**Driverless truck for narrow high-bay aisles**

**Who and why**
- Warehouse operators want to fill high racks at night without drivers. Their own mechanics service the trucks and sometimes drive them.
- The truck runs down the aisle and stores pallets on both sides. It collects them from the floor, ahead of it, at the aisle's end. A load may be turned there.

**Loads and lift**
- Rated load 1,600 kg at a 500 mm load centre, on Euro pallets up to 1,200 mm deep, with openings 100 mm high.
- 1,600 kg up to 7,000 mm; at least 1,000 kg at 9,000 mm.
- Laden lift at least 0.25 m/s; travel at least 1.1 m/s.
- Forks must hang on an ISO 2328 class 2B carrier.

**Where it must fit**
- Aisle 1,900 mm between stored loads, with 75 mm free on each side while travelling. Pallets finish flush with the aisle line.
- Doorways 4,600 mm high.
- Mass with battery 4,650 kg, for the floor's sake.

**Duty and surroundings**
- Seven hours on a charge, from 48 V chargers already on site.
- Battery change from the side, without a crane.
- Dry indoor concrete floor. With the load fully out to one side, the truck must not tip on a 3% side slope.

**Safety**
- ISO 3691-4, with people on foot nearby.
- A seat, controls and overhead guard for manual driving.

**Volume and cost**
- 60 trucks a year.
- Works cost at most €110,000, battery included.

**Making**
- We are a truck builder with plate and tube work, machining, welding, painting and final assembly. Foundries, forges, plastics moulders, gear cutters, heat treaters, extruders and electronics assemblers supply us, as do the usual drive and hydraulics makers.

# The design

Positions run from the rear cover forward and from the truck's middle sideways. Masses are estimates until the first truck is weighed.

**1. The loads that size the truck**

- Forks ahead, the load centre lies 1.57 m before the load axle: 1,600 kg × 1.57 m = 2,510 kg m. The truck offers about 3,500 kg m.
- At full side reach it lies 1.45 m from the middle: 1,600 × 9.81 × 1.45 = 22.8 kN m on the mast, with the load centre 0.82 m outside the load wheel's centre.

The second case governs mast and stability.

**2. Storing sideways in a 1,900 mm aisle**

A truck that turns to face the rack loses at once: the chassis alone is 2,635 long. Telescopic forks reach both sides, but cannot enter a pallet on the floor ahead.

So a head traverses ±650 along two crosswise rails, and its fork carrier swivels 180°. At the end of travel the fork heel stands 950 from the middle, exactly on the aisle line.

**3. Nine metres through a 4,600 mm door**

One moving frame and a free-lifting carriage would give 3,350 + 3,215 = 6,565 of lift. Reaching 9,000 needs about 1,175 more from each, and a mast 5,330 high. Two moving frames in a fixed one give 9,915 at a lowered height of 4,154.

- The channels are 160 × 50 × 20, in S355. Each pair nests 3 inside the next and 23 further forward.
- Large rollers take fore-and-aft loads. Side reach puts 22.8 kN m / 0.677 m = 34 kN on each of the two carriage rows that bear, from the load alone, so every row has three track rollers on one axle.
- Closed box posts behind the outer channels resist twist and house the main rams.

**4. Lifting**

- Two 56 mm plungers give 73 kN at 150 bar. They need (635 + 2 × 2,997) kg × 9.81 = 65 kN, since chains make the inner frame rise twice as fast.
- Pinned at both ends, a 56 × 8 tube rod buckles at 65 kN, only 1.6 times its 41.5 kN peak. A steady and the post cap hold the barrel straight; a clamped foot raises this to 134 kN.
- An 80 mm ram lifts the carriage through two more chains. It needs about 93 bar against 132; a valve selects which stage moves.
- Either stage takes 48 l/min for 0.32 m/s at the forks. At 150 bar that is 12 kW; the pump motor gives 14.

**5. Keeping an overhung head upright**

The load tips the head with 1,600 × 9.81 × 0.8 = 12.6 kN m. Rollers 244 apart would carry 52 kN each. Instead, two racks take the moment through pinions 457 apart on one shaft: 27 kN on the teeth. The 48 mm shaft seats see 63 MPa of torsion, and the teeth, 50 outside the shoulder, add about 135 MPa of bending. Fatigue there, with shrink fit and keyseats, must be worked out before release. Two small rollers under the lower rail's web catch the lift that backlash and the shaft's twist leave.

**6. Three wheels and two feet**

Three wheels need no springs on an uneven floor, and the single steered drive wheel turns the truck about its load axle. Its weakness is side reach, which lightens it until it lifts at an estimated 1.5% of side tilt. A stabiliser foot therefore stands 680 out on each side, almost abreast of it and 4 above the floor.

**7. What each drive must give**

| Axis | Needed | Available |
|---|---|---|
| Traction | 2% rolling + 0.3 m/s² on 6,950 kg: 3.4 kN | 870 N m / 0.1715 m = 5.1 kN |
| Steering | 0.6 × 19 kN × 34 mm = 390 N m | 450 N m, peak 900 |
| Swivel | 1,350 kg m² × 0.52 rad/s² = 700 N m to start, 380 more on a 3% slope | 1,800 N m |
| Traverse | estimated 5.3 kN at the end of reach | 5 kN, peak 9 |

**8. Energy that is also ballast**

A 460 Ah lead-acid battery weighs 710 kg and adds 730 kg m behind the load axle. Lithium would cost more, and part of its missing weight would return as steel. The battery rolls out to the right on tracks, behind a panel that hangs on a hook.

**9. Making sixty a year within the cost**

Dies would not pay back, so the truck is mostly cut plate and sawn section, welded.

- **Frames, mast and carriage:** mostly S355. Tabs and notches locate some plates. Rack holes are drilled after welding, and the seats of traverse shaft and swivel pin bored in line.
- **Skins, cab and guards:** mostly S235, laser-cut, folded or rolled.
- **Wheel hubs:** ductile iron, sand-cast and turned, since a brake drum, tread seat and two bearing seats share one body.
- **Gears:** hobbed; 42CrMo4 for steering, case-hardened 16MnCr5 for the swivel gears and traverse pinions.
- **Dash and armrest:** vacuum-formed ABS, with 4° of draft.
- **Tank:** rotationally moulded HDPE, with flutes that stiffen its sides.
- **Bought:** motors, wheel gearbox, slewing bearing, rams, chains, rollers, forks, battery, inverters and sensors.

Large openings in base plate, drive webs and box posts save mass.

**10. Lines that follow the forks**

Four 7.5 mm flexible cables and two hoses rise in the box posts and turn over pulleys beside the chain sheaves. The cables continue up the carriage and through an energy chain above the upper rail. Load cells at the chains' fixed ends weigh the load and detect slack. Two contactors in series, and safe torque off at every inverter, provide the stop.

**11. Assembly and service**

1. Weld and paint chassis, mast frames, carriage, head and carrier.
2. Fit load wheels, tank, inverters and pump, then lower in the complete drive unit.
3. Fit cab floor, battery tracks and controls.
4. Bolt the outer mast between the legs, with shims at its sides. Lower in the nested middle and inner frames.
5. Run the finished head onto the carriage rails, fit the racks, and lower the carriage into the mast.
6. Fit chains, hoses, cables and battery, then panels, bumper, roof and seat.
7. Fill, bleed, calibrate and test.

The seat lifts off with its plate to open the motor bay. Stabiliser feet are screwed up as the drive tyre wears.

**12. Check against the brief**

| Target | Verdict |
|---|---|
| 1,600 kg to 7,000; 1,000 kg at 9,000 | To be tested: planned chart 1,600 kg to 7,900 of lift, 1,100 kg above |
| Lift 0.25 m/s; travel 1.1 m/s | Met by calculation: 0.32, and 1.3 with the forks low and to one side |
| Class 2B carrier; pallet openings | Met: 407 over the lips, the lower one 152 above the forks' underside; lowered, the forks stand 40 to 85 above the floor, for openings 100 high |
| 75 free each side | Not yet shown: a centred truck has 86 at the swivel's stop bar with the head at its end, which leaves 11 for its worst offset. That must be worked out, and the guidance must keep within it |
| Pallet flush with the aisle line | **Missed off centre:** the fork heel reaches the line only at the traverse's end stop, so an off-centre truck leaves the pallet proud. Before release the forks must reach further by the truck's worst offset, yet to be worked out, and that truck must still have 75 free beside a 1,200 load |
| 4,600 door | Met: 4,154 |
| 4,650 kg | **Missed:** about 5,350 kg, 15% over. Before release the buyer must confirm that the floor bears this, and 6,950 laden, or 700 kg must come out and stability be reckoned anew |
| Seven hours at 48 V | To be tested: 80% of 22 kWh allows 2.5 kW on average |
| Side battery change | To be tested |
| 3% side slope | To be tested: estimated 4.1% once a stabiliser has landed, or 3.5% at a 600 load centre |
| ISO 3691-4; seat, controls, guard | **Missed under proof load:** the worst carriage thrust roller could carry 44 kN against a static rating near 36, so the carriage rows need stronger rollers and axles before release. Seat, pedal and steering pod are drawn; the rest is to be tested |
| €110,000 | Not costed: parts and hours must be priced before release; stock plate, no dies and lead-acid serve it |

The model doesn't yet include any of the changes that this section calls for before release: it still has the shorter fork reach, the full mass and the weaker carriage rollers and axles.

Weak spots still open:

- An evenly loaded 1,200 pallet has its centre at 600, so the load chart and the rating plate must allow it only 1,300 kg to 7,900 of lift and 900 kg above. The model's chart lacks these limits so far, and the buyer must be asked whether such loads suffice. That puts 1,300 × 0.6 = 780 kg m on the forks, against 1,600 × 0.5 = 800, and higher up 540 against 550.
- The traverse drive exceeds its rated force over the last of its reach. Its effective force over a whole storing cycle must be worked out; above 5 kN, it needs a stronger geared motor.
- The worst carriage thrust roller carries an estimated 33 kN against a static rating near 36, which its supplier must confirm. Proving the mast with a third more load could bring 44 kN, 8 over that rating, so this need is missed: the carriage rows need stronger rollers and axles before release. A 62 mm roller in place of the 52 would bring its axle 5 nearer the cheek, whose seats, notches and ribs must then be worked out anew.
- The load-wheel brakes' torques also need confirming. Above 500 of lift, or with the forks ahead, the truck may only creep at 0.3 m/s, and it never travels with both.

design.py (build123d, millimetres) builds the pieces and their assembly, and ends with product, the parts list, where each made piece names the folder of its shop programs. Its other words: bodies: what moves as one, the first standing still; joins: how the copies of a body hold; joints: a tree, each at 0 in the pose drawn; stops: copies that meet at the end of a range; couples: gears, screws, belts and cables; rolls: how it runs on the floor; cables: drawn only; order: each copy with the way it comes from, and how far; show: about six seconds of the product at work; along: threaded on before the wire is fixed; carries: the load of its use; yearly: how many are made in a year; spec: the ratings, loads, sizes and flows of such a product; drives: what moves each axis; tools: tool points with their payload. Part 1 of 7:

FILE: design.py
"""Autonomous high-bay narrow-aisle truck: three-stage mast, traversing head and swivelling forks."""
import math

from build123d import *

# x runs across the truck, y from the rear cover toward the forks. Large plates are drawn from these datums.

UP, DOWN, RIGHT, LEFT, FORE, AFT = (0, 0, 1), (0, 0, -1), (1, 0, 0), (-1, 0, 0), (0, 1, 0), (0, -1, 0)
SIDES = (1, -1)
ON_BASE = (Align.CENTER, Align.CENTER, Align.MIN)

# Stock plate
T1, T2, T3, T5, T6, T8, T10, T13, T16, T19 = 1.52, 1.9, 3.04, 4.76, 6.35, 7.94, 9.53, 12.7, 15.88, 19.05
T25, T32, T38, T51, T76 = 25.4, 31.75, 38.1, 50.8, 76.2
EDGE_BREAK = 0.3  # on cut edges that a hand meets

# Metric threads: pitch, tap drill, clearance hole
PITCH = {3: 0.5, 5: 0.8, 6: 1.0, 8: 1.25, 10: 1.5, 12: 1.75, 14: 2.0, 16: 2.0, 20: 2.5}
TAP_DRILL = {5: 4.2, 6: 5.0, 8: 6.8, 10: 8.5, 12: 10.2, 16: 14.0, 20: 17.5}
CLEAR = {3: 3.2, 5: 5.5, 6: 6.6, 8: 9, 10: 11, 12: 13.5, 14: 15.5, 16: 17.5, 20: 22}
PANEL_HOLE = 22.3  # IEC 60947-5-1 mounting hole
INNER_FIT, OUTER_FIT = 0.02, 0.03  # interference on the diameter: m5 in a bearing, N7 round it; a bush's oversize is drawn into its seat too

# Body
HALF, CORNER = 600, 130
INSIDE = HALF - T5
PANEL_X = INSIDE + T2
POST_X = HALF - CORNER
GROUND = 50
FLOOR = GROUND + T10
BASE_END, WHEEL_WELL = 1940, 520
BULKHEAD_Y, WALL_Y, WALL_T, WALL_TOP = 830, 1390, T5, 1105
SEAM_Y, PANEL_END, PANEL_TOP, TAIL_END, TAIL_TOP = 293, 1403, 1247, 1817, 300
SILL_Y, SILL_TOP = 364, 170
SILL_X = INSIDE + T32
BLOCK_BOLTS = [(427, 122), (655, 122)]
BLOCK_FOOT = 25  # over the floor: the side blocks' feet pass a step of 20
# A stabiliser each side of the drive wheel takes the side reach when that wheel runs light. Abreast of its axle, it rises with it over steps and ramps,
# and is screwed up as the tyre wears
STABILISER_X, STABILISER_GAP, STABILISER_LUG, STABILISER_STUD = 680, 4, 48, 60
STABILISER_Y, STABILISER_TOP = SILL_Y - STABILISER_LUG / 2, GROUND + T38
WAIST_Z, ANGLE, ANGLE_WALL, GAUGE = 910, 50, 8, 26  # rails inside the skin; GAUGE: corner to hole
WAIST_HOLES = (526, 930, 1266)
PANEL_SCREWS = [(y, WAIST_Z - GAUGE) for y in WAIST_HOLES[::2]]
HOOK_AT = (INSIDE - GAUGE, WAIST_HOLES[0])
LOUVRES, LOUVRE_Z, LOUVRE_PITCH, LOUVRE_ROWS, SLOT = [(590, 220), (1100, 300)], 760, 20, 8, 10  # middle and length, in the left panel
BAY_VENTS, BAY_VENT_L, BAY_VENT_PITCH, BAY_VENT_COUNT = (95, 807), 180, (197, 16.5), (4, 12)  # 850 cm2 under the shelf let the charging gas out
WEIGHT_HALF, WEIGHT_Z, WEIGHT_TOPS, WEIGHT_LEGS, WEIGHT_ARCH = 460, 150, (560, 680), (205, 300), 285
STOP_AT, SOUNDER_AT, LAMP_AT, RATING_AT = (1150, 1110), (947, 1110), (1270, 1095), (1212, 951)
RATING, RATING_PITCH, REAR_BUTTON = (145, 70), (130, 55), (85, 845)
VENTS, VENT_PITCH, VENT_D = (396, 830), (29, 31), 22
LID_Z = 1200
LID_SCREWS = (-300, 450)
LIP_SCREWS, LIP_Z = (-200, 200), 1082
WAY_Z, WAY_X, SIDE_WAY_X, WAY_D = 250, 452, 530, 64  # cables and hoses pass over, under and left of the battery, which rolls out to the right
HIGH_WAYS, HOSE_WAY, FRONT_WAY = [(-470, 855), (470, 855)], (120, 97), (250, 1025)
# The bulkhead keeps the charging gas from all that switches: its ways are potted round their cables
BULKHEAD_WAYS = [(-WAY_X, WAY_Z), (-SIDE_WAY_X, WAY_Z), HOSE_WAY, *HIGH_WAYS]
WALL_WAYS = [(-WAY_X, WAY_Z), HOSE_WAY, *((s * FRONT_WAY[0], FRONT_WAY[1]) for s in SIDES)]
LEAD_X, LEAD_Z, GROMMET_X, GROMMET_HOLE = 420, 83, 424, 20  # under the bumper deck

# Cab
FOOT_Z, DECK_Z, WELL_X, LINER_Y = 635, 1015, -125, 10.5
LEDGE, LEDGE_PITCH = 300, 200
LEDGES = [(-300, T5, FOOT_Z - T5, 1), (310, 2 * T5, DECK_Z - T5, 1), (-300, BULKHEAD_Y, FOOT_Z - T5, -1), (310, BULKHEAD_Y, DECK_Z - T5, -1)]
LINER_SCREWS = [(x + s * LEDGE_PITCH / 2, y + way * GAUGE, z + T5) for x, y, z, way in LEDGES for s in SIDES]
SEAT_X, SEAT_Y, SEAT_W = -115, 70, 500
SEAT_SCREWS = [(x, SEAT_Y + SEAT_W / 2 + s * 130) for x in (-70, 200) for s in SIDES]
FOOT_BUTTONS, PEDAL_AT = [(-470, 215), (-310, 85)], (-430, 520)
FLOOR_WAYS = [(-340, 744), (-230, 744)]  # under the isolator
SEAT_LEAD, SEAT_Z = (100, 320), DECK_Z + T5
HATCH_AT, HATCH, HATCH_LAP = (165, SEAT_Y + SEAT_W / 2), (510, 490), (22, 30)
HATCH_SCREWS = [(x, HATCH_AT[1] + s * (HATCH[1] / 2 + 12)) for x in (-70, 400) for s in SIDES]
ENTRY_SCREWS, ENTRY_SEAM, SKIRT_SCREW = [(-144, 1028), (-457, 1356)], 1112, (113, 966)
DASH_X, SPACER, COVER_WALL, COVER_GAP, WASHER_T = -543, 120, 3, 1, 1.6
COVER_DEPTH = SPACER + COVER_WALL - COVER_GAP
DASH = [(250, 1205, 35), (955, 1205, 30), (955, 1275, 60), (740, 1470, 160), (250, 1470, 60)]
DASH_SCREWS = [(320, 1270), (320, 1400), (780, 1290)]
ARMREST = [(-415, 590, 35), (200, 590, 35), (200, 820, 35), (-415, 820, 35)]
ARMREST_SCREWS = [(-340, 740), (130, 740)]
POD_X, POD_Y, POD_Z, POD, PENDANT_Z = -345, 192, 1135, 110, 100
POD_ARM_SCREWS = [(POD_Y + s * 22, 1075) for s in SIDES]

# Guard
ROOF_Z, HEADER_Z, ROOF_HALF, ROOF_END = 2140, 2065, 640, 880
GUARD_Z = ROOF_Z - T16
ROOF_HOLES = (200, 660, 830)
ROOF_SCREWS = [(s * (INSIDE - GAUGE), y) for y in ROOF_HOLES for s in SIDES]
EAR_AT, ANTENNA_AT, DOME_AT, POST_TAB = (612, 28), (100, 440), (-580, 340), (140, 2058)
ROOF_NOTCHES, ROOF_NOTCH, ROOF_RIB, FASCIA = (250, 360, 470), 45, (65, 40), (190, 50)
BROAD_EDGE = [(GROUND, 0), (1220, 0), (1250, 14), (1295, 30), (1325, 32), (1995, 33), (2030, 26), (2055, 14), (HEADER_Z, 0), (GUARD_Z, 0)]  # height, degrees round the corner
SLIM_EDGE = [(GROUND, 0), (1295, 0), (1340, 12), (2040, 12), (2058, 7), (HEADER_Z, 0), (GUARD_Z, 0)]
SIDE_HEADER_Z, POST_LINER_Z = 2040, (1020, 2060)
POST_WAYS, POST_HOLE = [(571, 75), (578, 97), (583, 119)], 12  # roof cables rise behind the broad post's liner
GRAB_D, GRAB_R = 25, 60
GRAB_RAIL = [(0, 285, GUARD_Z - ANGLE), (0, 285, 1560), (0, 160, 1462)]
LIDAR_Z, LIDAR_Y, CAMERA_Z, BRACKET_SCREWS = 2192, 52, 2160, [(-25, 2090), (25, 2090)]

# Bumper
BUMPER_Z, BUMPER_H, RIM_T, RIM_R, DECK_UNDER = 45, 65, 8, 120, 97
RIM = [(-731, 240), (-731, -60), (-520, -161), (520, -161), (731, -60), (731, 240)]
BUMPER_X, BUMPER_SCREWS = 340, (-45, -105)
SCANNER_AT, AERIAL_AT, DECK_BUFFER, SCANNER_PITCH = (595, -25), (-640, 80), (690, -35), 50
SCANNER_H, SCAN_PLANE, SCANNER_BOSS = 100, 70, 38
FRONT_SCANNER = (0, 2290, 75)  # it scans at 145 and the rear ones at 175, under the 200 test piece of ISO 3691-4

# Running gear
STEER_Y, DRIVE_R, DRIVE_W = 350, 171.5, 135
AXLE_Y, LOAD_R, LOAD_W, HUB_R, CAP_R = 2150, 205, 180, 167.5, 105
MAST_HALF, NOSE_Y, BEAM, BEAM_WALL = 490, 2470, 160, 6
LEG_X, LEG_T = MAST_HALF + T3, T19  # a shim lies between mast and leg
LEG_OUT = LEG_X + LEG_T
BRAKE_LEAD = (AXLE_Y - 100, 150)
BOOST_LEAD = (BRAKE_LEAD[0], BRAKE_LEAD[1] + 7)  # through the same hole
WHEEL_IN = 29.6  # along the stub axle, from the leg plate
CONE_IN, CONE_OUT, CAP_Z, CAP_PCD, BRAKE_PCD, DRUM_R = 69.6, 170.85, 192.6, 170, 210, 147
BEARING_BORE, BEARING_OD, BEARING_T, SEAL_BORE, SEAL_T, NUT_D, NUT_T = 70, 125, 26.25, 85, 12, 65, 14  # ISO 355 30214 and KM13

# Drive unit
WEB_X, DRIVE_PLATE_Z, GEARBOX_Z, LAY_X = 290, 490, 410, -130
DRIVE_TOP = DRIVE_PLATE_Z + T19
DRIVE_SCREWS = [(s * (WEB_X + T25 / 2), y) for s in SIDES for y in (160, STEER_Y, 540)]
STEER_MODULE, RING_TEETH, STEER_TEETH, GEAR_W, BACKLASH = 3, 110, 22, 30, 0.25
RING_BORE, OUTPUT_KEY, ROTOR_KEY_Z, ROTOR_END, INPUT_SEAT = 216, 8, 412, 395, 380
STEER_X = STEER_MODULE * (RING_TEETH + STEER_TEETH) / 2
SLEW_Z, SLEW_H, SLEW_IN_PCD, SLEW_OUT_PCD = GEARBOX_Z + GEAR_W, 45, 250, 320
MOTOR_PCD, MOTOR_FLANGE, GEARMOTOR_PCD, GEARMOTOR_FLANGE, OUTPUT_D, WHEEL_PCD = 240, 15, 100, 12, 30, 130
MOTOR_PILOT, GEARMOTOR_PILOT, PILOT_PLAY = 150, 60, 0.8
RING_DOWEL_ANGLE, MOTOR_DOWEL_ANGLE, DOWEL_SLACK, DOWEL_SLOT_R = 60, 90, 2, 2
STEER_SWITCH = (-STEER_X, STEER_Y)
DRIVE_HALF, LOBE_TOP, PAN_Z = 220, 398, 401.5
PAN_SCREWS = [(s * 150, DRIVE_PLATE_Z + T19 / 2) for s in SIDES]

# Hydraulics and electrics
PUMP_AT, PUMP_PCD, STAND_Z, BUFFER, BUFFER_PITCH = (445, 290), 210, 320, 50, (190, 240)
PUMP_Z, STAND_HALF = STAND_Z + BUFFER + T10, 163
END_SHIELD, ROTOR_ROOM = 30, 2  # the pump motor's rotor runs clear of both end shields
TANK_AT, TANK, TANK_WALL, TANK_PORT = (455, 650), (260, 340, 640), 5, 50
SUCTION_Z, SUCTION_D, ELBOW_END = FLOOR + 62, 42, 65  # 190 under the oil at full lift
TANK_TOP = FLOOR + TANK[2]
TANK_PORTS, FILTER_INLET = [(-75, -70), (55, -70)], 35
STRAP_Z = TANK_TOP + 32
BATTERY, BATTERY_Y, BATTERY_Z = (830, 522, 627), 1116, 173  # DIN 43531 A, 48 V 4 PzS 460
BAY_Z, TRACK_W, TRACK_H, TRACK_PITCH, STOP_X, GUIDE_Z = 120, 60, 50, 360, BATTERY[0] / 2 + 1, 680
TRACKS = [BATTERY_Y + s * TRACK_PITCH / 2 for s in SIDES]
SHELF_Z = WAIST_Z + WALL_T
UNIT_FOOT = 6
# Boxed units: width, length, height, the middle on the bulkhead (x, z) or the shelf (x, y), and the number of terminals
TRACTION_INVERTER, PUMP_INVERTER = (220, 190, 90, 20, 840, 5), (220, 190, 90, 300, 840, 5)
STEERING_INVERTER, CONVERTER, CONTACTOR = (160, 110, 60, -455, 500, 4), (160, 110, 70, -455, 360, 3), (180, 120, 100, -170, 300, 4)
SECOND_CONTACTOR, VALVE_BLOCK = (180, 120, 100, -170, 450, 4), (200, 110, 100, 120, 620, 4)
ISOLATOR, KNOB_Z = (190, 260, 120, -280, 775, 0), 80  # in the foot well
GAUGE_PORT = (-VALVE_BLOCK[0] / 2, 30, 55)  # on the valve block
COMPUTER, SAFETY_CONTROLLER, RADIO = (260, 190, 80, -330, 1220, 0), (240, 110, 100, 20, 1260, 0), (140, 100, 45, 330, 1260, 0)
BULKHEAD_UNITS = [TRACTION_INVERTER, PUMP_INVERTER, STEERING_INVERTER, CONVERTER, CONTACTOR, SECOND_CONTACTOR, VALVE_BLOCK]
SHELF_UNITS = [COMPUTER, SAFETY_CONTROLLER, RADIO]
BOARD, BOARD_T, BOARD_AT, BOARD_PITCH, STANDOFF = (120, 100), 1.6, (20, 1040), (110, 90), 16
STOP_PLUGS = [(53, 8), (53, -8)]  # on the board, for the two channels of the stop
SHELF_WAYS = [(x, 900) for x, _ in HIGH_WAYS]
PLUG_AT, PLUG, CHARGE_AT, CHARGE, PLUG_PITCH = (330, 855), (190, 100, 50), (-380, 860), (150, 80, 35), 110
HEIGHT_SENSOR = (70, 60, 70, 150, 1930, 0)  # on the inner frame's foot; looks up at the tongue of the carriage's chain plate
JUNCTION = (70, 50, 50, -205, 1850, 0)  # beside it; the head's signal and Ethernet cables pass through
HEIGHT_ENCODER, WIRE_D = (130, 130, 72, 1685, 3720, 0), 3  # on each box post, its middle (y, z); 7600 of its 10000 of wire are out at full lift

# Mast
MAST_Y, MAST_TOP, CROWN_TOP = 1557, 4065, 4134
REAR_FACE = MAST_Y + T6
CROWN_Z = CROWN_TOP - T51
CHANNEL_W, CHANNEL_H, CHANNEL_WALL, NEST_GAP, STAGGER = 160, 50, 20, 3, 23
OUTER_X, MIDDLE_X, INNER_X, CARRIAGE_X = (MAST_HALF - i * (CHANNEL_H + NEST_GAP) for i in range(4))
OUTER_Y, MIDDLE_Y, INNER_Y = (1855 + i * STAGGER for i in range(3))
BOX_END, BOX_X, BOX_FOOT, SEAT_TOP, BOX_TOP = OUTER_Y - CHANNEL_W / 2, OUTER_X - T76 - 2 * T5, 160, 400, MAST_TOP - T38
FRAME_Z, MIDDLE_Z, FRAME_TOP = 90, 75, 4154
MIDDLE_ROLLERS, INNER_ROLLERS, CARRIAGE_ROLLERS = (185, 622), (233, 670), (333, 827)
ROLLER_D, ROLLER_BORE, ROLLER_W, MAST_ROLLER_W, SPIGOT = 119.4, 60, 24, 29, 40
# Thrust rollers, three on an axle, at the foot of each frame and at the head of the one round it take the side reach over the whole overlap.
# At full lift the mast rollers stop 20 under those at the heads
THRUST_D, THRUST_BORE, THRUST_W, THRUST_ROW = 52, 25, 25, 3
AXLE_L, AXLE_SEAT, AXLE_TOP, AXLE_PITCH, SINK = 114, 5.2, 9.5, 96, 0.5  # seat and top: the flats on its ends, from its axis
AXLE_TOE = 0.5  # degrees: the carriage's rows toe out at the front, so that their rollers share the thrust as it twists the inner channels open
NOTCH_W, NOTCH_REACH, NOTCH_R = THRUST_ROW * THRUST_W + 1, 30, 6  # the rollers dip into the web that they are screwed to
FOOT_OFFSET = CHANNEL_WALL + (NOTCH_W - CHANNEL_W) / 2  # from the web's middle: a foot's notch runs along the rear flange
MIDDLE_FOOT, INNER_FOOT, OUTER_HEAD, MIDDLE_HEAD, CARRIAGE_THRUST = 95, 143, 4078, 4126, (243, 920)
OVERRUN, OVERRUN_PITCH = (100, 26), 40
OVERRUN_Z = FRAME_TOP - OVERRUN[1] / 2
SEAT_BOLTS, CHANNEL_BOLTS = [(y, z) for y in (1620, 1735) for z in (200, 305)], [(1830, 305), (1810, 615)]
WINDOWS, WINDOW, WINDOW_Y = (1405, 2235, 3140), (150, 330), 1672
PORT_WINDOW, LINES_OUT, LEAD_OUT = 490, 3762, 3520  # heights of the ways into a box post
REAR_TIES, TIE_H, BOX_TIES, TIE_BOX, BOX_TIE_WALL, MIDDLE_TIE_WALL = (275, 950, 1815), 125, (2705, 3860), (60, 120), 8, 6
FRAME_TIE_H, MID_TIE, LOW_TIES, HIGH_TIE, TOP_TIE = 120, 1965, (700, 1060), 2673, 3934  # the low, the high and the top tie
MIDDLE_TIES, INNER_TIES = (FRAME_Z, LOW_TIES[0], MID_TIE, HIGH_TIE), (LOW_TIES[1], MID_TIE, HIGH_TIE)
TIE_END, TIE_FOOT, LUG_BAR, CLOSING_W = 360, (30, 100, 130), (40, 35), 45
TIE_LAP, HORN, TOP_HORN = 346, (45, 180, 40), (90, 320, 200)  # an inner tie laps the flange, and runs out along it in horns: width, length, radius
MIDDLE_BACK, INNER_BACK = MIDDLE_Y - CHANNEL_W / 2, INNER_Y - CHANNEL_W / 2
MIDDLE_FRONT, INNER_FRONT = MIDDLE_BACK + CHANNEL_W, INNER_BACK + CHANNEL_W
# Angles along the flanges bear the side reach: legs, wall, and the x of the corner
MIDDLE_BAR, BACK_BAR, INNER_BAR = (100, 50, 6, 487), (80, 40, 8, 352), (100, 65, 8, 465)
TIE_FACE, INNER_TIE_Y = MIDDLE_BACK - 45, INNER_BACK - T25
CENTRE_POST = (120, 120)
SWITCH_Y, SWITCH_BOLTS, SWITCH_T = 1650, (2270, 2318, 2366), 14
VANE_X, MAGNET_Y, MAGNET = CENTRE_POST[0] / 2 + T13 + SWITCH_T, 1711, (50, 60)
MAGNET_SCREWS = [(MAGNET_Y + 11, SWITCH_BOLTS[1] + s * 18) for s in SIDES]
BRACE = [(MAST_Y, 3565), (1443, 4005), (MAST_Y, 4058)]
BRACE_Z = 3855
RAM_X, RAM_Y, MAIN_STROKE = (OUTER_X + BOX_X) / 2, 1722, 3350
RAM_D, RAM_PLAY, RAM_SPIGOT, RAM_DOWEL_Z, STEADY_Z, STEADY_TAB = 70, 0.6, 24, SEAT_TOP - 15, 3400, 50
FREE_X, FREE_Y, FREE_D, FREE_PIN_Z, FREE_CHAIN = -100, 1902, 92, 2250, 48
FREE_DOWN, FREE_UP = 55, 3160
CHAIN_R, CHAIN_D, SHEAVE_W, PIN_D = 65, 18, 44, 35  # leaf chain LH1244 of 19.05 pitch
SHEAVE_RIM, CHAIN_KEEPER, LOAD_CELL = 76, 78, (30, 48)  # the rims stand over the chain's back, and a keeper 2 over the rims
SHEAVE_BUSH_OD, SHEAVE_BUSH_L = 39, 30
ADJUST, NUT_M16, CHAIN_LUG_H = 35, 14.8, 70  # how far an adjuster stands off its lug
SHEAVE_X, SHEAVE_Y, SHEAVE_Z, KEEPER = 322, 1710, 3975, 27
HOSE_D, HOSE_TREAD, GROOVE = 16, 57, 10  # two hoses run side by side over a pulley beside the right chain sheave
FLEX_D, FLEX_R, LANES = 7.5, 72, (-15, -5, 5, 15)  # the head's four chain-flex cables bend to 9.6 diameters on their pulleys
LINE_X, LINE_Y, FREE_LINE = SHEAVE_X - SHEAVE_W - 1, SHEAVE_Y - CHAIN_R, FREE_CHAIN + SHEAVE_W + 1
CHEEK_X, CHEEK_GAP = (SHEAVE_X + LINE_X) / 2, 2 * SHEAVE_W + 3
SHEAVE_PIN_L = CHEEK_GAP + 34
PULLEY_X, PULLEY_Y, PULLEY_Z, PULLEY_R, PULLEY_W, PULLEY_L, WAIST_R = 520, 1460, 4035, 62, 40, 97, 50
CROWN_X = OUTER_X + 3
STRIP_Y, CRANE_EYE = (1900, 2050), (2017, 4108)
EYE_Y, EYE_Z, OUTRIGGER_Y, OUTRIGGER_Z = 1572, 3580, 1610, 3437

# Carriage and traverse
RAIL_Y, LOWER_RAIL_Z, UPPER_RAIL_Z = 2170, 550, 1075
RAIL_BACK, RAIL_FRONT = RAIL_Y - CHANNEL_W / 2, RAIL_Y + CHANNEL_W / 2
LOWER_RAIL, UPPER_RAIL = 780, 842
RACK_MODULE, RACK_TEETH, RACK, RACK_H, PINION_TEETH, PINION_W, PINION_L, PINION_HUB = 5, 99, 40, 64, 20, 56, 78, 39
HEAD_GAP = 6  # the head stands on the lower rail alone, and has this much room up and down for the carriage's welding
# Under side reach the two racks hold the head upright, through both pinions and their shaft. As that shaft winds up, the head's far end lifts onto a hold-down roller.
# One lies in the pivot of each lower guide roller and runs under that rail's web; its eccentric is set to the play and locked before the head goes on
HOLD_DOWN_D, HOLD_DOWN_W, HOLD_DOWN_PIN, HOLD_DOWN_PLAY = 38, 28, 17, 0.5
HOLD_DOWN_Z = HEAD_GAP + CHANNEL_H - CHANNEL_WALL - HOLD_DOWN_PLAY - HOLD_DOWN_D / 2  # over the lower head plate
SHAFT_D, SHAFT_KEY, KEY_L, KEY_SEAT, KEY_WAY, BUSH_OD, BUSH_L = 50, 14, 70, 5.5, 3.8, 55, 40  # DIN 6885 and ISO 3547
PINION_BORE, SHRINK, PINION_KEY_L, KEY_WAY_R, SHAFT_SHORT = 48, 0.06, 63, 0.5, 7  # H7/u6: the pinions are shrunk on, and two keys clock each
RACK_LINE = RAIL_BACK + RACK - RACK_MODULE
RACK_SCREWS, RACK_DOWELS = [-750 + 150 * i for i in range(11)], (-375, 375)
STIFFENER_Y, STIFFENER_Z = RAIL_BACK - T32, (LOWER_RAIL_Z - CHANNEL_H, LOWER_RAIL_Z + RACK)
SHAFT_Y = RACK_LINE + RACK_MODULE * PINION_TEETH / 2
SHAFT_Z = (LOWER_RAIL_Z + HEAD_GAP, UPPER_RAIL_Z - HEAD_GAP)
SHELVES = (SHAFT_Z[0] + PINION_L + 3, SHAFT_Z[1] - PINION_L - 3 - T38)
SHELF_HALF, SHELF_BACK, SHELF_SCREWS = 58, -42, (-20, 40)
CHAIN_PLATE_Z, CHAIN_PLATE_Y, STRUT_WAY = 330, FREE_Y + 45, (-268, 2038)
RIB_Z = [z + NOTCH_REACH + 3 for z in CARRIAGE_THRUST]
APRON_HALF, APRON_Z, APRON_WAY, APRON_WAY_Z = CARRIAGE_X - 6, CHAIN_PLATE_Z + T38 / 2, (240, 70), 420
AXLE_RIB, AXLE_RIB_Y = (28, 95), INNER_Y - AXLE_PITCH / 2 - 1  # depth and length
HEAD_X, TRAVERSE, SUPPORT_X = -645, 650, 122
GUIDE_X = SUPPORT_X  # as far apart as the lower rail's ends allow
HEAD_HALF = UPPER_RAIL - TRAVERSE  # the head stops against the upper end plates
PINION_WAY = 114  # the pinions go in through the head plates
HEAD_Y = RAIL_FRONT + NEST_GAP
HEAD_LOW, HEAD_HIGH = LOWER_RAIL_Z - CHANNEL_H - HEAD_GAP, UPPER_RAIL_Z + CHANNEL_H + HEAD_GAP
TRAVERSE_Z, TRAVERSE_PITCH = 800, (210, 130)
HEAD_INVERTER = (160, 130, 60, 2390, 700, 0)  # on the arm's right side, its middle (y, z)

# Energy chain over the upper rail
TROUGH_Y, TROUGH_Z, TROUGH_W, TROUGH_H, TROUGH_BRACKETS = 2160, 1166, 58, 30, (0, -390, -780)
LINK_H, LINK_WAY, BEND_R, BEND_TAIL, FIXED_END, DRIVER_X = 40, (40, 32), 75, 120, 20, 95
LOW_RUN = TROUGH_Z + LINK_H / 2
HIGH_RUN, BEND_X = LOW_RUN + 2 * BEND_R, FIXED_END - BEND_TAIL - 10 - (TRAVERSE - HEAD_X) / 2
SIDE_SOCKETS, TOP_SOCKETS = (-12, 12), (-24.5, 24.5)

# Swivel
SWIVEL_Y, ARM_LOW, ARM_HIGH, ARM_KNEE, HOUSING_R, ARM_WAY = 2920, HEAD_LOW - T19, 838, 2625, 80, (2350, 950)
LUG_GAP, LUG_PCD, GEAR_DOWEL, SLEEVE_PROUD = 5, 120, 16, 2
LUG_LOW, LUG_HIGH = ARM_LOW - LUG_GAP - T32, ARM_HIGH + LUG_GAP
SWIVEL_MODULE, SWIVEL_TEETH, SWIVEL_PINION_TEETH, SWIVEL_W, SWIVEL_PINION_L = 5, 48, 18, 45, 75
SWIVEL_GEAR_Z = LUG_HIGH + T32
SWIVEL_TOP = SWIVEL_GEAR_Z + SWIVEL_W
SWIVEL_MOTOR_Y = SWIVEL_Y - SWIVEL_MODULE * (SWIVEL_TEETH + SWIVEL_PINION_TEETH) / 2
SWIVEL_MOTOR_R, SWIVEL_PILOT, SWIVEL_PCD, SWIVEL_OUTPUT = 70, 80, 130, 45
STOP_BAR, STOP_BAR_AT = (50, 25), (SWIVEL_Y - 300, 584)
GUARD_SCREWS, GUARD_RISER, GUARD_TOP = [(s * 50, 2653) for s in SIDES], 2675, SWIVEL_TOP + 27
SKIRT_HALF, SKIRT_R, SKIRT_T, SKIRT_H = 132, 128, 3, 70

# Forks on an ISO 2328 class 2B carrier
FORK_L, FORK_W, FORK_T, FORK_Z, FORK_FACE, FORK_SPREAD = 1070, 100, 45, 95, 300, 555  # at full reach the heel stands 90 outside the truck
FORK_SPREADS = (400, FORK_SPREAD, 725)
LIP_LOW, CARRIER_HALF = FORK_Z + 152, 385
LIP_HIGH, CARRIER_X = LIP_LOW + 407, FORK_FACE - FORK_T - T16
HOOK_T, NOTCH, CAMERA_AT = 30, 10, (70, 50, 36, 0, 330, 0)
FORK_STOPS = [(s * ((spread - FORK_W) / 2 + way * (FORK_W / 2 + 8)), LIP_HIGH - 60) for s in SIDES for spread, way in zip(FORK_SPREADS[::2], (-1, 1))]


# ------------------------------------------------------------------ sketch and feature helpers

def at(x, y, z, way=UP):
    """A place whose z axis points that way."""
    return Location(Plane((x, y, z), FORE if way[0] else RIGHT, way))


def circle_of(count, pcd, start=0):
    return [(pcd / 2 * math.cos(math.radians(start + 360 * i / count)), pcd / 2 * math.sin(math.radians(start + 360 * i / count))) for i in range(count)]


def grid_of(pitch):
    return [(a * pitch[0] / 2, b * pitch[1] / 2) for a in SIDES for b in SIDES]


def feet_of(unit):
    """The two screws of a boxed unit."""
    return [(unit[3] + s * (unit[0] / 2 + 10), unit[4]) for s in SIDES]


def outline(*corners):
    """A face through corners (u, v), or (u, v, radius)."""
    points, ends, edges = [Vector(*c[:2]) for c in corners], [], []
    for i, (p, corner) in enumerate(zip(points, corners)):
        a, b = (points[i - 1] - p).normalized(), (points[(i + 1) % len(points)] - p).normalized()
        r, half = corner[2] if len(corner) > 2 else 0, math.radians(a.get_angle(b) / 2)
        ends.append((p + a * (r / math.tan(half)), p + b * (r / math.tan(half))))
        if r:
            edges.append(Edge.make_three_point_arc(ends[-1][0], p + (a + b).normalized() * (r / math.sin(half) - r), ends[-1][1]))
    edges += [Edge.make_line(a[1], b[0]) for a, b in zip(ends, ends[1:] + ends[:1]) if (a[1] - b[0]).length > 1e-6]
    face = Face(Wire.combine(edges)[0])
    return face if face.normal_at().Z > 0 else -face


def both_sides(*corners):
    """Corners on the right, followed by their mirror images."""
    return [*corners, *((-c[0], *c[1:]) for c in corners[::-1])]


def beside(path, gap):
    """The path moved to its left by gap."""
    points = [Vector(*p) for p in path]
    lefts = [Vector(a.Y - b.Y, b.X - a.X).normalized() for a, b in zip(points, points[1:])]
    moved = [p + (a + b) * (gap / (1 + a.dot(b))) for p, a, b in zip(points, lefts[:1] + lefts, lefts + lefts[-1:])]
    return [(p.X, p.Y) for p in moved]


def strip(path, t, r):
    """The section of a bent sheet: one face follows the path, the thickness lies to its left, r is the inside radius."""
    points = [Vector(*p) for p in path]
    turns = [(b - a).cross(c - b).Z > 0 for a, b, c in zip(points, points[1:], points[2:])]
    near, far = [0, *(r + t * left for left in turns), 0], [0, *(r + t * (not left) for left in turns), 0]
    return outline(*((*p, k) for p, k in zip(path, near)), *[(*p, k) for p, k in zip(beside(path, t), far)][::-1])


def half(*corners):
    """A section (radius, z) to revolve about z."""
    return Plane.XZ * outline(*corners)


def holes(d, spots):
    with Locations(*spots):
        Circle(d / 2, mode=Mode.SUBTRACT)


def drilled(d, depth, places):
    with Locations(*places):
        Cylinder(d / 2, depth, align=(Align.CENTER, Align.CENTER, Align.MAX), mode=Mode.SUBTRACT)


def tapped(d, depth, places):
    """Blind threads, drilled three pitches deeper."""
    r, floor = TAP_DRILL[d] / 2, -depth - 3 * PITCH[d]
    hole = Solid.revolve(half((0, 0), (d / 2, 0), (d / 2, -depth), (r, -depth), (r, floor), (0, floor - 0.6 * r)), 360, Axis.Z)
    with Locations(*places):
        add(hole, mode=Mode.SUBTRACT)


def countersunk(places):
    """Through a channel's web, for an ISO 10642 M8 that lies under the face."""
    r, rim = CLEAR[8] / 2, 9 + SINK
    with Locations(*places):
        add(Solid.revolve(half((0, 0), (rim, 0), (r, r - rim), (r, -CHANNEL_WALL), (0, -CHANNEL_WALL)), 360, Axis.Z), mode=Mode.SUBTRACT)


def dressed(blank, opening=0):
    """A cut plate with the edges of both its sides broken; of its round holes, only those of the diameter opening."""
    with BuildPart() as plate:
        add(blank)
        borders = {face: set(face.edges()) for face in plate.faces().sort_by(SortBy.AREA)}
        sides = list(borders)[-2:]
        for side in sides:  # a side runs on round the bends
            sides += [f for f, edges in borders.items() if f not in sides and any(f.normal_at(e @ 0.5).dot(side.normal_at(e @ 0.5)) > 0.999 for e in edges & borders[side])]
        rims = [e for side in sides for e in side.edges() if not e.is_closed or math.isclose(2 * e.radius, opening)]
        chamfer([e for e in rims if rims.count(e) == 1], EDGE_BREAK)
    return plate.part


def deburred(section, axis):
    """A sawn section with the edges of both its ends broken."""
    with BuildPart() as bar:
        add(section)
        levels = bar.faces().filter_by(axis).group_by(axis)
        chamfer((levels[0] + levels[-1]).edges(), EDGE_BREAK)
    return bar.part


def two(pitch, u=0, v=0):
    return [(u + s * pitch / 2, v) for s in SIDES]


def teeth(module, count):
    """An involute spur gear's outline, 20 degrees, with the hob's root fillet and a tooth on +x."""
    pitch = module * count / 2
    base, root, start, tip = pitch * math.cos(math.radians(20)), pitch - 1.25 * module, pitch - 0.4 * module, pitch + module
    involute = lambda r: math.tan(a := math.acos(base / r)) - a
    flank = lambda r: (r, (math.pi * module / 2 - BACKLASH) / (2 * pitch) + involute(pitch) - involute(r))
    foot = [(root + h * module, math.pi / count - w * module / (root + h * module)) for h, w in ((0, 0.24), (0.15, 0.422 + 0.65 / count), (0.5, 0.537 + 1.25 / count))]
    edges = []
    for i in range(count):
        spot = lambda p, s: Vector(p[0], 0).rotate(Axis.Z, math.degrees(2 * math.pi * i / count + s * p[1]))
        for s in SIDES:
            edges += [Edge.make_three_point_arc(*(spot(p, s) for p in foot)), Edge.make_line(spot(foot[-1], s), spot(flank(start), s)),
                      Edge.make_three_point_arc(*(spot(flank(r), s) for r in (start, (start + tip) / 2, tip)))]
        edges.append(Edge.make_three_point_arc(spot(flank(tip), -1), spot((tip, 0), 1), spot(flank(tip), 1)))
        edges.append(Edge.make_line(spot(foot[0], 1), spot((root, 2 * math.pi / count - foot[0][1]), 1)))
    return Face(Wire.combine(edges)[0])


def channel_section():
    w, t = CHANNEL_W / 2, CHANNEL_WALL
    return outline(*both_sides((w, 0), (w, CHANNEL_H), (w - t, CHANNEL_H), (w - t, t)))


def angle_section(w=ANGLE, h=ANGLE, wall=ANGLE_WALL):
    return outline((0, 0), (w, 0), (w, wall), (wall, wall), (wall, h), (0, h))


def box_section(w, h, wall):
    with BuildSketch() as section:
        RectangleRounded(w, h, 2 * wall)
        RectangleRounded(w - 2 * wall, h - 2 * wall, wall, mode=Mode.SUBTRACT)
    return section.sketch


def chord(degrees, y):
    """The plane of a post's liner, right-hand: from that far round the corner to y on the side. Also its width."""
    a = Vector(POST_X, CORNER) + Vector(0, T5 - CORNER).rotate(Axis.Z, degrees)
    way = Vector(INSIDE, y) - a
    return a, way.normalized(), way.length


BROAD_START = 38
BROAD_CHORD, SLIM_CHORD = chord(BROAD_START, 205), chord(15, 132)


# ------------------------------------------------------------------ chassis

def make_base_plate():
    with BuildPart() as plate:
        with BuildSketch():
            add(outline(*both_sides((INSIDE, T5, CORNER - T5), (INSIDE, BASE_END, 10))))
            holes(WHEEL_WELL, [(0, STEER_Y)])
            with Locations((0, BATTERY_Y)):  # lets the battery drain and breathe
                RectangleRounded(860, 440, 50, mode=Mode.SUBTRACT)
            with Locations((-440, 480)):  # lets cooling air up to the inverters
                RectangleRounded(200, 560, 50, mode=Mode.SUBTRACT)
            with Locations((0, 1700)):
                RectangleRounded(660, 380, 50, mode=Mode.SUBTRACT)
        extrude(amount=T10)
    return plate.part


def make_leg_plate():
    rear, horn = BULKHEAD_Y + T13, WALL_Y + WALL_T
    with BuildPart() as plate:
        with BuildSketch(Plane.YZ):
            add(outline((rear, FLOOR), (2330, FLOOR, 40), (NOSE_Y, 130, 10), (NOSE_Y, 330, 10), (2030, 330, 40), (1990, TAIL_TOP, 40), (1875, TAIL_TOP, 30), (1875, 700, 40), (1785, 790, 40), (horn, 790), (horn, TAIL_TOP),
                        (WALL_Y - 5, TAIL_TOP), (WALL_Y - 5, BAY_Z, 30), (rear, BAY_Z)))
            holes(CLEAR[16], SEAT_BOLTS + CHANNEL_BOLTS)
            holes(80, [(AXLE_Y, LOAD_R)])
            holes(22, [BRAKE_LEAD])
            holes(CLEAR[12], [(AXLE_Y + s * BRAKE_PCD / 2, LOAD_R) for s in SIDES])
        extrude(amount=LEG_T)
        tapped(8, 16, [at(LEG_T / 2, y, BAY_Z) for y in TRACKS])
    return plate.part


def make_mast_shim():
    """Slid in beside the standing mast; the fitter picks the gauge that fills the gap."""
    with BuildPart() as shim:
        with BuildSketch(Plane.YZ):
            add(outline((1585, 165, 10), (1865, 165, 10), (1865, 700, 10), (1780, 700, 10), (1780, 340, 20), (1585, 340, 10)))
            holes(CLEAR[16], SEAT_BOLTS + CHANNEL_BOLTS)
        extrude(amount=T3)
    return shim.part


def make_counterweight():
    """Stands inside the rear cover, astride the opening for the drive wheel."""
    (inner, outer), (low, high), w = WEIGHT_LEGS, WEIGHT_TOPS, WEIGHT_HALF
    with BuildPart() as weight:
        with BuildSketch(Plane.XZ):
            add(outline((w, high, 20), (0, high, 20), (0, low, 20), (-w, low, 20), *both_sides((-w, WEIGHT_Z, 20), (-outer, WEIGHT_Z, 20), (-outer, FLOOR), (-inner, FLOOR), (-inner, WEIGHT_ARCH, 80))))
        extrude(amount=-T76)
    return weight.part


def make_bulkhead():
    rail = [(INSIDE, WAIST_Z - ANGLE), (INSIDE - ANGLE - 1, WAIST_Z - ANGLE), (INSIDE - ANGLE - 1, WAIST_Z), (INSIDE, WAIST_Z)]
    with BuildPart() as plate:
        with BuildSketch(Plane.XZ):
            add(outline(*both_sides((INSIDE, FLOOR), *rail, (INSIDE, LID_Z - T3))))
            holes(WAY_D, BULKHEAD_WAYS)
            holes(6, [p for unit in BULKHEAD_UNITS + [ISOLATOR] for p in feet_of(unit)] + [(PLUG_AT[0] + s * PLUG_PITCH / 2, PLUG_AT[1]) for s in SIDES])
            holes(8, [(TANK_AT[0], STRAP_Z)])
        extrude(amount=-T13)
        tapped(6, 14, [at(x, T13 / 2, LID_Z - T3) for x in LID_SCREWS])
    return plate.part


def make_front_wall():
    with BuildPart() as plate:
        with BuildSketch(Plane.XZ):
            add(outline(*both_sides((LEG_X - 0.3, FLOOR), (LEG_X - 0.3, TAIL_TOP), (LEG_OUT + 0.3, TAIL_TOP), (LEG_OUT + 0.3, FLOOR), (INSIDE, FLOOR), (INSIDE, WALL_TOP))))
            holes(WAY_D, WALL_WAYS + [CHARGE_AT])
            holes(6, [(x, LIP_Z) for x in LIP_SCREWS] + [(CHARGE_AT[0] + s * PLUG_PITCH / 2, CHARGE_AT[1]) for s in SIDES])
            with Locations(BAY_VENTS), GridLocations(*BAY_VENT_PITCH, *BAY_VENT_COUNT):
                SlotOverall(BAY_VENT_L, SLOT, mode=Mode.SUBTRACT)
        extrude(amount=-WALL_T)
    return plate.part


def make_drive_web():
    with BuildPart() as plate:
        with BuildSketch(Plane.YZ):
            add(outline((110, FLOOR), (BULKHEAD_Y, FLOOR), (BULKHEAD_Y, DRIVE_PLATE_Z), (110, DRIVE_PLATE_Z)))
            with Locations((330, 260), (660, 260)):
                RectangleRounded(250, 300, 50, mode=Mode.SUBTRACT)
        extrude(amount=T25)
        tapped(12, 24, [at(T25 / 2, y, DRIVE_PLATE_Z) for _, y in DRIVE_SCREWS[:3]])
    return plate.part


def make_axle_beam():
    with BuildPart() as beam:
        extrude(Plane.YZ * box_section(BEAM, BEAM, BEAM_WALL), LEG_X, both=True)
    return beam.part


def make_scanner_shelf():
    """Hangs from the axle beam's face."""
    back = AXLE_Y + BEAM / 2 + T5 - FRONT_SCANNER[1]
    with BuildPart() as shelf:
        extrude(Plane.YZ * strip([(50, 0), (back, 0), (back, LOAD_R - FRONT_SCANNER[2])], T5, 5), 60, both=True)
        drilled(CLEAR[5], T5, [at(x, y, 0) for x, y in two(SCANNER_PITCH)])
        drilled(GROMMET_HOLE, T5, [at(0, back, SCANNER_BOSS, FORE)])
    return shelf.part

def make_stub_axle():
    seat = (BEARING_BORE + INNER_FIT) / 2
    with BuildPart() as axle:
        revolve(half((0, -35), (38.8, -35), (39.8, -34), (39.8, 0), (55, 0), (55, 11), (54, 12), (SEAL_BORE / 2, 12), (SEAL_BORE / 2, CONE_IN - 1.5), (SEAL_BORE / 2 - 0.8, CONE_IN), (seat, CONE_IN), (seat, 164), (seat - 1, 165),
                     (31, 165), (31, 170), (NUT_D / 2, 170), (NUT_D / 2, 187.5), (31, 189), (0, 189)), Axis.Z)
    return axle.part


GUARD_BOX, GUARD_L, GUARD_AT = (90, 180), 210, (NOSE_Y - 45, 220)


def make_wheel_guard():
    with BuildPart() as guard:
        extrude(Plane.YZ * box_section(*GUARD_BOX, 6), GUARD_L)
    return guard.part


def make_guard_cap():
    with BuildPart() as cap:
        with BuildSketch(Plane.YZ):
            RectangleRounded(GUARD_BOX[0] - 4, GUARD_BOX[1] - 4, 10)
        extrude(amount=T5)
    return cap.part


def make_sill():
    with BuildPart() as sill:
        with BuildSketch(Plane.YZ):
            add(outline((SILL_Y, GROUND), (1930, GROUND, 15), (1930, 105, 15), (1850, 105, 15), (1850, SILL_TOP, 10), (SILL_Y, SILL_TOP)))
            holes(12, BLOCK_BOLTS)
        extrude(amount=T32)
    return sill.part


def make_side_block():
    """Bolts to the sill, over the stabiliser's lug; its two feet stand just above the floor, as a second catch."""
    with BuildPart() as block:
        with BuildSketch(Plane.YZ):
            add(outline((345, STABILISER_TOP + 8, 3), (SILL_Y + 8, STABILISER_TOP + 8, 5), (SILL_Y + 8, 33, 5), (440, BLOCK_FOOT, 5), (530, BLOCK_FOOT, 5), (560, 45, 10), (600, 45, 10), (630, BLOCK_FOOT, 5), (790, BLOCK_FOOT, 5),
                        (740, 85, 20), (740, 165, 5), (585, 165, 5), (585, 80, 12), (550, 80, 12), (550, 165, 5), (345, 165, 5)))
            holes(CLEAR[12], BLOCK_BOLTS)
        extrude(amount=T19)
    return block.part


def make_stabiliser_lug():
    """Welded to the sill's end and the base plate's edge."""
    r = STABILISER_LUG / 2
    with BuildPart() as lug:
        with BuildSketch():
            add(outline((INSIDE - STABILISER_X, -r), (r, -r, 15), (r, r, 15), (INSIDE - STABILISER_X, r)))
            holes(20, [(0, 0)])
        extrude(amount=T38)
    return lug.part


def make_stabiliser_foot():
    with BuildPart() as foot:
        revolve(half((0, 0), (10, 0), (10, -STABILISER_STUD), (22, -STABILISER_STUD - 6), (22, -STABILISER_STUD - 12), (18, -STABILISER_STUD - 16), (0, -STABILISER_STUD - 16)), Axis.Z)
        with BuildSketch(Plane.XY.offset(-STABILISER_STUD)):
            RegularPolygon(12, 6, major_radius=False)
        extrude(amount=-6)
    return foot.part


def make_side_strip():
    with BuildPart() as band:
        with BuildSketch(Plane.YZ):
            add(outline((790, 108, 5), (1828, 108, 5), (1828, SILL_TOP - 1, 5), (770, SILL_TOP - 1, 5)))
        extrude(amount=3)
    return band.part


def rail(y0, y1, spots):
    """An angle along y with the same threads in both legs, so that it serves either side."""
    with BuildPart() as bar:
        extrude(Plane.XZ.offset(-y0) * angle_section(), y0 - y1)
        drilled(8, ANGLE_WALL, [p for y in spots for p in (at(GAUGE, y, ANGLE_WALL), at(ANGLE_WALL, y, GAUGE, RIGHT))])
    return bar.part


def make_waist_rail():
    return rail(150, WALL_Y, WAIST_HOLES)


def make_roof_rail():
    return rail(140, ROOF_END - 15, ROOF_HOLES)


def make_ledge():
    with BuildPart() as ledge:
        extrude(Plane.YZ * angle_section(), LEDGE / 2, both=True)
        drilled(8, ANGLE_WALL, [at(s * LEDGE_PITCH / 2, ANGLE_WALL, GAUGE, FORE) for s in SIDES])
    return ledge.part


def post(edge, side, hand):
    """A sheet rolled round the body's corner: edge is its rear edge, side the front edge of its flat."""
    ray = lambda degrees: Vector(0, -200).rotate(Axis.Z, degrees)
    with BuildPart() as shell:
        with BuildSketch(Plane.XY.offset(GROUND)):
            Circle(CORNER)
            Circle(CORNER - T5, mode=Mode.SUBTRACT)
            Polygon((0, 0), ray(-10), (200, -200), (200, 0), align=None, mode=Mode.INTERSECT)
        extrude(amount=GUARD_Z - GROUND)
        add(Solid.make_loft([Wire.make_polygon([Vector(0, 0, z) + p for p in (Vector(), ray(-20), ray(a))]) for z, a in edge], True), mode=Mode.SUBTRACT)
        with BuildSketch(Plane.YZ.offset(CORNER - T5)):
            add(outline((0, GROUND), *((y - CORNER, *rest) for y, *rest in [(SEAM_Y, GROUND), (SEAM_Y, PANEL_TOP), *side, (SEAM_Y, SIDE_HEADER_Z), (SEAM_Y, GUARD_Z)]), (0, GUARD_Z)))
        extrude(amount=T5)
        if hand < 0:
            mirror(about=Plane.YZ, mode=Mode.REPLACE)
    return shell.part


def make_broad_post():
    return post(BROAD_EDGE, [(212, 2025, 35)], 1)


def make_slim_post():
    return post(SLIM_EDGE, [(180, 1290, 30), (180, 2030, 30)], -1)


def post_liner(width):
    with BuildPart() as liner:
        with BuildSketch(Plane.XZ):
            add(outline((0, POST_LINER_Z[0]), (width, POST_LINER_Z[0]), (width, POST_LINER_Z[1]), (0, POST_LINER_Z[1])))
        extrude(amount=-T3)
    return liner.part


def make_broad_liner():
    return post_liner(BROAD_CHORD[2])


def make_slim_liner():
    return post_liner(SLIM_CHORD[2])


def make_liner_cap():
    a, way, width = BROAD_CHORD
    b, inward, r = a + way * width, Vector(-way.Y, way.X) * T3, CORNER - T5
    with BuildPart() as cap:
        with BuildSketch():
            add(outline(*((p.X, p.Y) for p in (b, b + inward, a + inward, a)), (INSIDE, CORNER - r * math.tan(math.radians(45 - BROAD_START / 2)), r)))
            holes(POST_HOLE, POST_WAYS)
        extrude(amount=T3)
    return cap.part


def make_post_lug():
    a, way, _ = SLIM_CHORD
    near, far = (a + Vector(-way.Y, way.X) * T3 + way * s for s in (2, 42))
    x = ENTRY_SCREWS[1][0]
    with BuildPart() as lug:
        extrude(outline((x + 20, T5 + T3), (x + 20, 41), (-far.X, far.Y), (-near.X, near.Y), (x - 25, T5 + T3)), T16 / 2, both=True)
        tapped(8, 16, [at(x, T5 + T3, 0, AFT)])
    return lug.part


def make_post_tab():
    with BuildPart() as tab:
        with BuildSketch(Plane.XZ):
            add(outline((0, -15), (0, 15), (-24, 15, 5), (-24, -15, 5)))
        extrude(amount=T10 / 2, both=True)
    return tab.part


def make_rear_cover():
    with BuildPart() as cover:
        with BuildSketch(Plane.XZ):
            add(outline((POST_X, GROUND), (POST_X, 1050), (POST_X - 8, 1050), (440, 932, 100), (-40, 932, 6), (-40, 632, 45), (-458, 632, 35), (8 - POST_X, 680), (-POST_X, 680), (-POST_X, GROUND),
                        *both_sides((-190, GROUND), (-190, 110), (-120, 255, 30))))
            with Locations(VENTS), GridLocations(*VENT_PITCH, 4, 2):
                Circle(VENT_D / 2, mode=Mode.SUBTRACT)
            holes(PANEL_HOLE, [REAR_BUTTON])
            holes(14, [(s * 325, 125) for s in SIDES])
            holes(GROMMET_HOLE, [(s * GROMMET_X, LEAD_Z) for s in SIDES])  # scanner leads
        extrude(amount=-T5)
    return cover.part


def make_deck_skirt():
    with BuildPart() as skirt:
        with BuildSketch(Plane.XZ):
            add(outline((-95, 600), (-10, 600), (-10, 900, 20), (POST_X - 2, 900), (POST_X - 2, DECK_Z), (-92, DECK_Z), (-92, 1048), (-165, 1048), (-165, 790), (-95, 790)))
            holes(CLEAR[8], [ENTRY_SCREWS[0], SKIRT_SCREW])
        extrude(amount=-T5)
    return skirt.part


def make_rear_header():
    with BuildPart() as header:
        with BuildSketch(Plane.XZ):
            add(outline(*both_sides((POST_X, HEADER_Z), (POST_X, GUARD_Z))))
            holes(6, BRACKET_SCREWS)
        extrude(amount=-T6)
    return header.part


def make_side_header():
    with BuildPart() as header:
        with BuildSketch(Plane.YZ):
            add(outline((SEAM_Y, SIDE_HEADER_Z), (600, SIDE_HEADER_Z, 120), (720, GUARD_Z - ANGLE), (720, GUARD_Z), (SEAM_Y, GUARD_Z)))
        extrude(amount=T5)
    return header.part


def make_grab_rail():
    with BuildPart() as tube:
        with BuildLine():
            FilletPolyline(*GRAB_RAIL, radius=GRAB_R)
        with BuildSketch(Plane(GRAB_RAIL[0])):
            Circle(GRAB_D / 2)
            Circle(GRAB_D / 2 - 2.5, mode=Mode.SUBTRACT)
        sweep()
    return tube.part


def make_dash_plate():
    with BuildPart() as plate:
        with BuildSketch(Plane.YZ):
            add(outline((150, WAIST_Z), (BULKHEAD_Y, WAIST_Z), (BULKHEAD_Y, DASH[0][1]), *DASH[1:], (DASH[0][0], 1170, 15), (150, 1170, 15)))
            holes(6, DASH_SCREWS + POD_ARM_SCREWS)
        extrude(amount=-T6)
    return plate.part


def make_bumper_arm():
    with BuildPart() as arm:
        with BuildSketch(Plane.YZ):
            add(outline((0, GROUND), (0, DECK_UNDER), (-130, DECK_UNDER), (-130, GROUND, 15)))
        extrude(amount=T38 / 2, both=True)
        tapped(10, 18, [at(0, y, DECK_UNDER) for y in BUMPER_SCREWS])
    return arm.part


def make_pump_stand():
    with BuildPart() as stand:
        extrude(Plane.YZ * strip([(STAND_HALF, FLOOR), (STAND_HALF, STAND_Z), (-STAND_HALF, STAND_Z), (-STAND_HALF, FLOOR)], T6, 10), 120, both=True)
        drilled(160, T6, [at(0, 0, STAND_Z)])
        drilled(CLEAR[10], T6, [at(x, y, STAND_Z) for x, y in grid_of(BUFFER_PITCH)])
        drilled(80, T6, [at(0, STAND_HALF, SUCTION_Z, FORE)])  # suction hose
    return stand.part


# ------------------------------------------------------------------ covers, cab, bumper and roof

RATING_SCREWS = [(RATING_AT[0] + y, RATING_AT[1] + z) for y, z in grid_of(RATING_PITCH)]


def make_side_panel(louvres=()):
    with BuildPart() as panel:
        with BuildSketch(Plane.YZ):
            add(outline((SEAM_Y + 1, GROUND), (SILL_Y - STABILISER_LUG - 8, GROUND), (SILL_Y - STABILISER_LUG - 8, STABILISER_TOP + 8, 5), (SILL_Y - 1, STABILISER_TOP + 8),
                        (SILL_Y - 1, SILL_TOP), (TAIL_END, SILL_TOP), (TAIL_END, TAIL_TOP, 5), (PANEL_END, TAIL_TOP, 20), (PANEL_END, PANEL_TOP, 140), (SEAM_Y + 1, PANEL_TOP)))
            holes(CLEAR[8], PANEL_SCREWS)
            holes(PANEL_HOLE, [STOP_AT, SOUNDER_AT, LAMP_AT])
            if not louvres:
                holes(CLEAR[3], RATING_SCREWS)
            for y, length in louvres:
                with Locations((y, LOUVRE_Z)), GridLocations(0, LOUVRE_PITCH, 1, LOUVRE_ROWS):
                    SlotOverall(length, SLOT, mode=Mode.SUBTRACT)
        extrude(amount=T2)
    return panel.part


def make_vented_panel():
    return make_side_panel(LOUVRES)


def make_panel_hook():
    """Drops over a screw's head on the waist rail, and keeps the panel up while its screws are out."""
    with BuildPart() as hook:
        with BuildSketch():
            add(outline((GAUGE, -20), (GAUGE, 20), (-16, 20, 10), (-16, -20, 10)))
            holes(14, [(0, 0)])
        extrude(amount=T5)
    return hook.part


def make_rating_plate():
    with BuildPart() as plate:
        with BuildSketch(Plane.YZ):
            RectangleRounded(*RATING, 4)
            holes(CLEAR[3], grid_of(RATING_PITCH))
        extrude(amount=T2)
    return plate.part


def make_entry_panel():
    with BuildPart() as panel:
        with BuildSketch(Plane.XZ):
            add(outline((-468, 760), (-90, 760, 8), (-90, ENTRY_SEAM, 8), (-468, ENTRY_SEAM)))
            holes(CLEAR[8], ENTRY_SCREWS[:1])
        extrude(amount=T3)
    return panel.part


def make_entry_shield():
    """Laps behind the entry panel."""
    with BuildPart() as shield:
        with BuildSketch(Plane.XZ):
            add(outline((-468, ENTRY_SEAM - 20), (-310, ENTRY_SEAM - 20), (-310, 1415, 15), (-350, 1485, 15), (-485, 1485, 6), (-485, 1345), (-468, 1300)))
            holes(CLEAR[8], ENTRY_SCREWS[1:])
        extrude(amount=-T3)
    return shield.part


def make_cab_liner():
    """Foot floor, well wall and seat deck in one sheet, with the hatch to the motor bay under the seat."""
    end = BULKHEAD_Y - 2
    with BuildPart() as liner:
        extrude(Plane.XZ.offset(-LINER_Y) * strip([(590, DECK_Z), (WELL_X, DECK_Z), (WELL_X, FOOT_Z), (-540, FOOT_Z)], T5, 6), LINER_Y - end)
        with BuildSketch():
            add(outline((465, 0), (530, 35), (590, 250), (600, 250), (600, 0)))
            add(outline((-480, 0), (-550, 90), (-550, 0)))
            with Locations(HATCH_AT):
                RectangleRounded(*HATCH, 20)
        extrude(amount=DECK_Z, mode=Mode.SUBTRACT)
        drilled(CLEAR[8], T5, [at(*p) for p in LINER_SCREWS])
        drilled(6, T5, [at(x, y, DECK_Z) for x, y in HATCH_SCREWS])
        drilled(PANEL_HOLE, T5, [at(x, y, FOOT_Z) for x, y in FOOT_BUTTONS + [PEDAL_AT]])
        drilled(WAY_D, T5, [at(x, y, FOOT_Z) for x, y in FLOOR_WAYS])
    return liner.part


def make_seat_plate():
    """Covers the hatch, and comes off with the seat on it."""
    with BuildPart() as plate:
        with BuildSketch():
            with Locations(HATCH_AT):
                RectangleRounded(*(size + 2 * lap for size, lap in zip(HATCH, HATCH_LAP)), 15)
            with Locations(SEAT_LEAD):
                RectangleRounded(300, 190, 40, mode=Mode.SUBTRACT)
            holes(CLEAR[8], SEAT_SCREWS)
            holes(CLEAR[6], HATCH_SCREWS)
        extrude(amount=T5)
    return plate.part
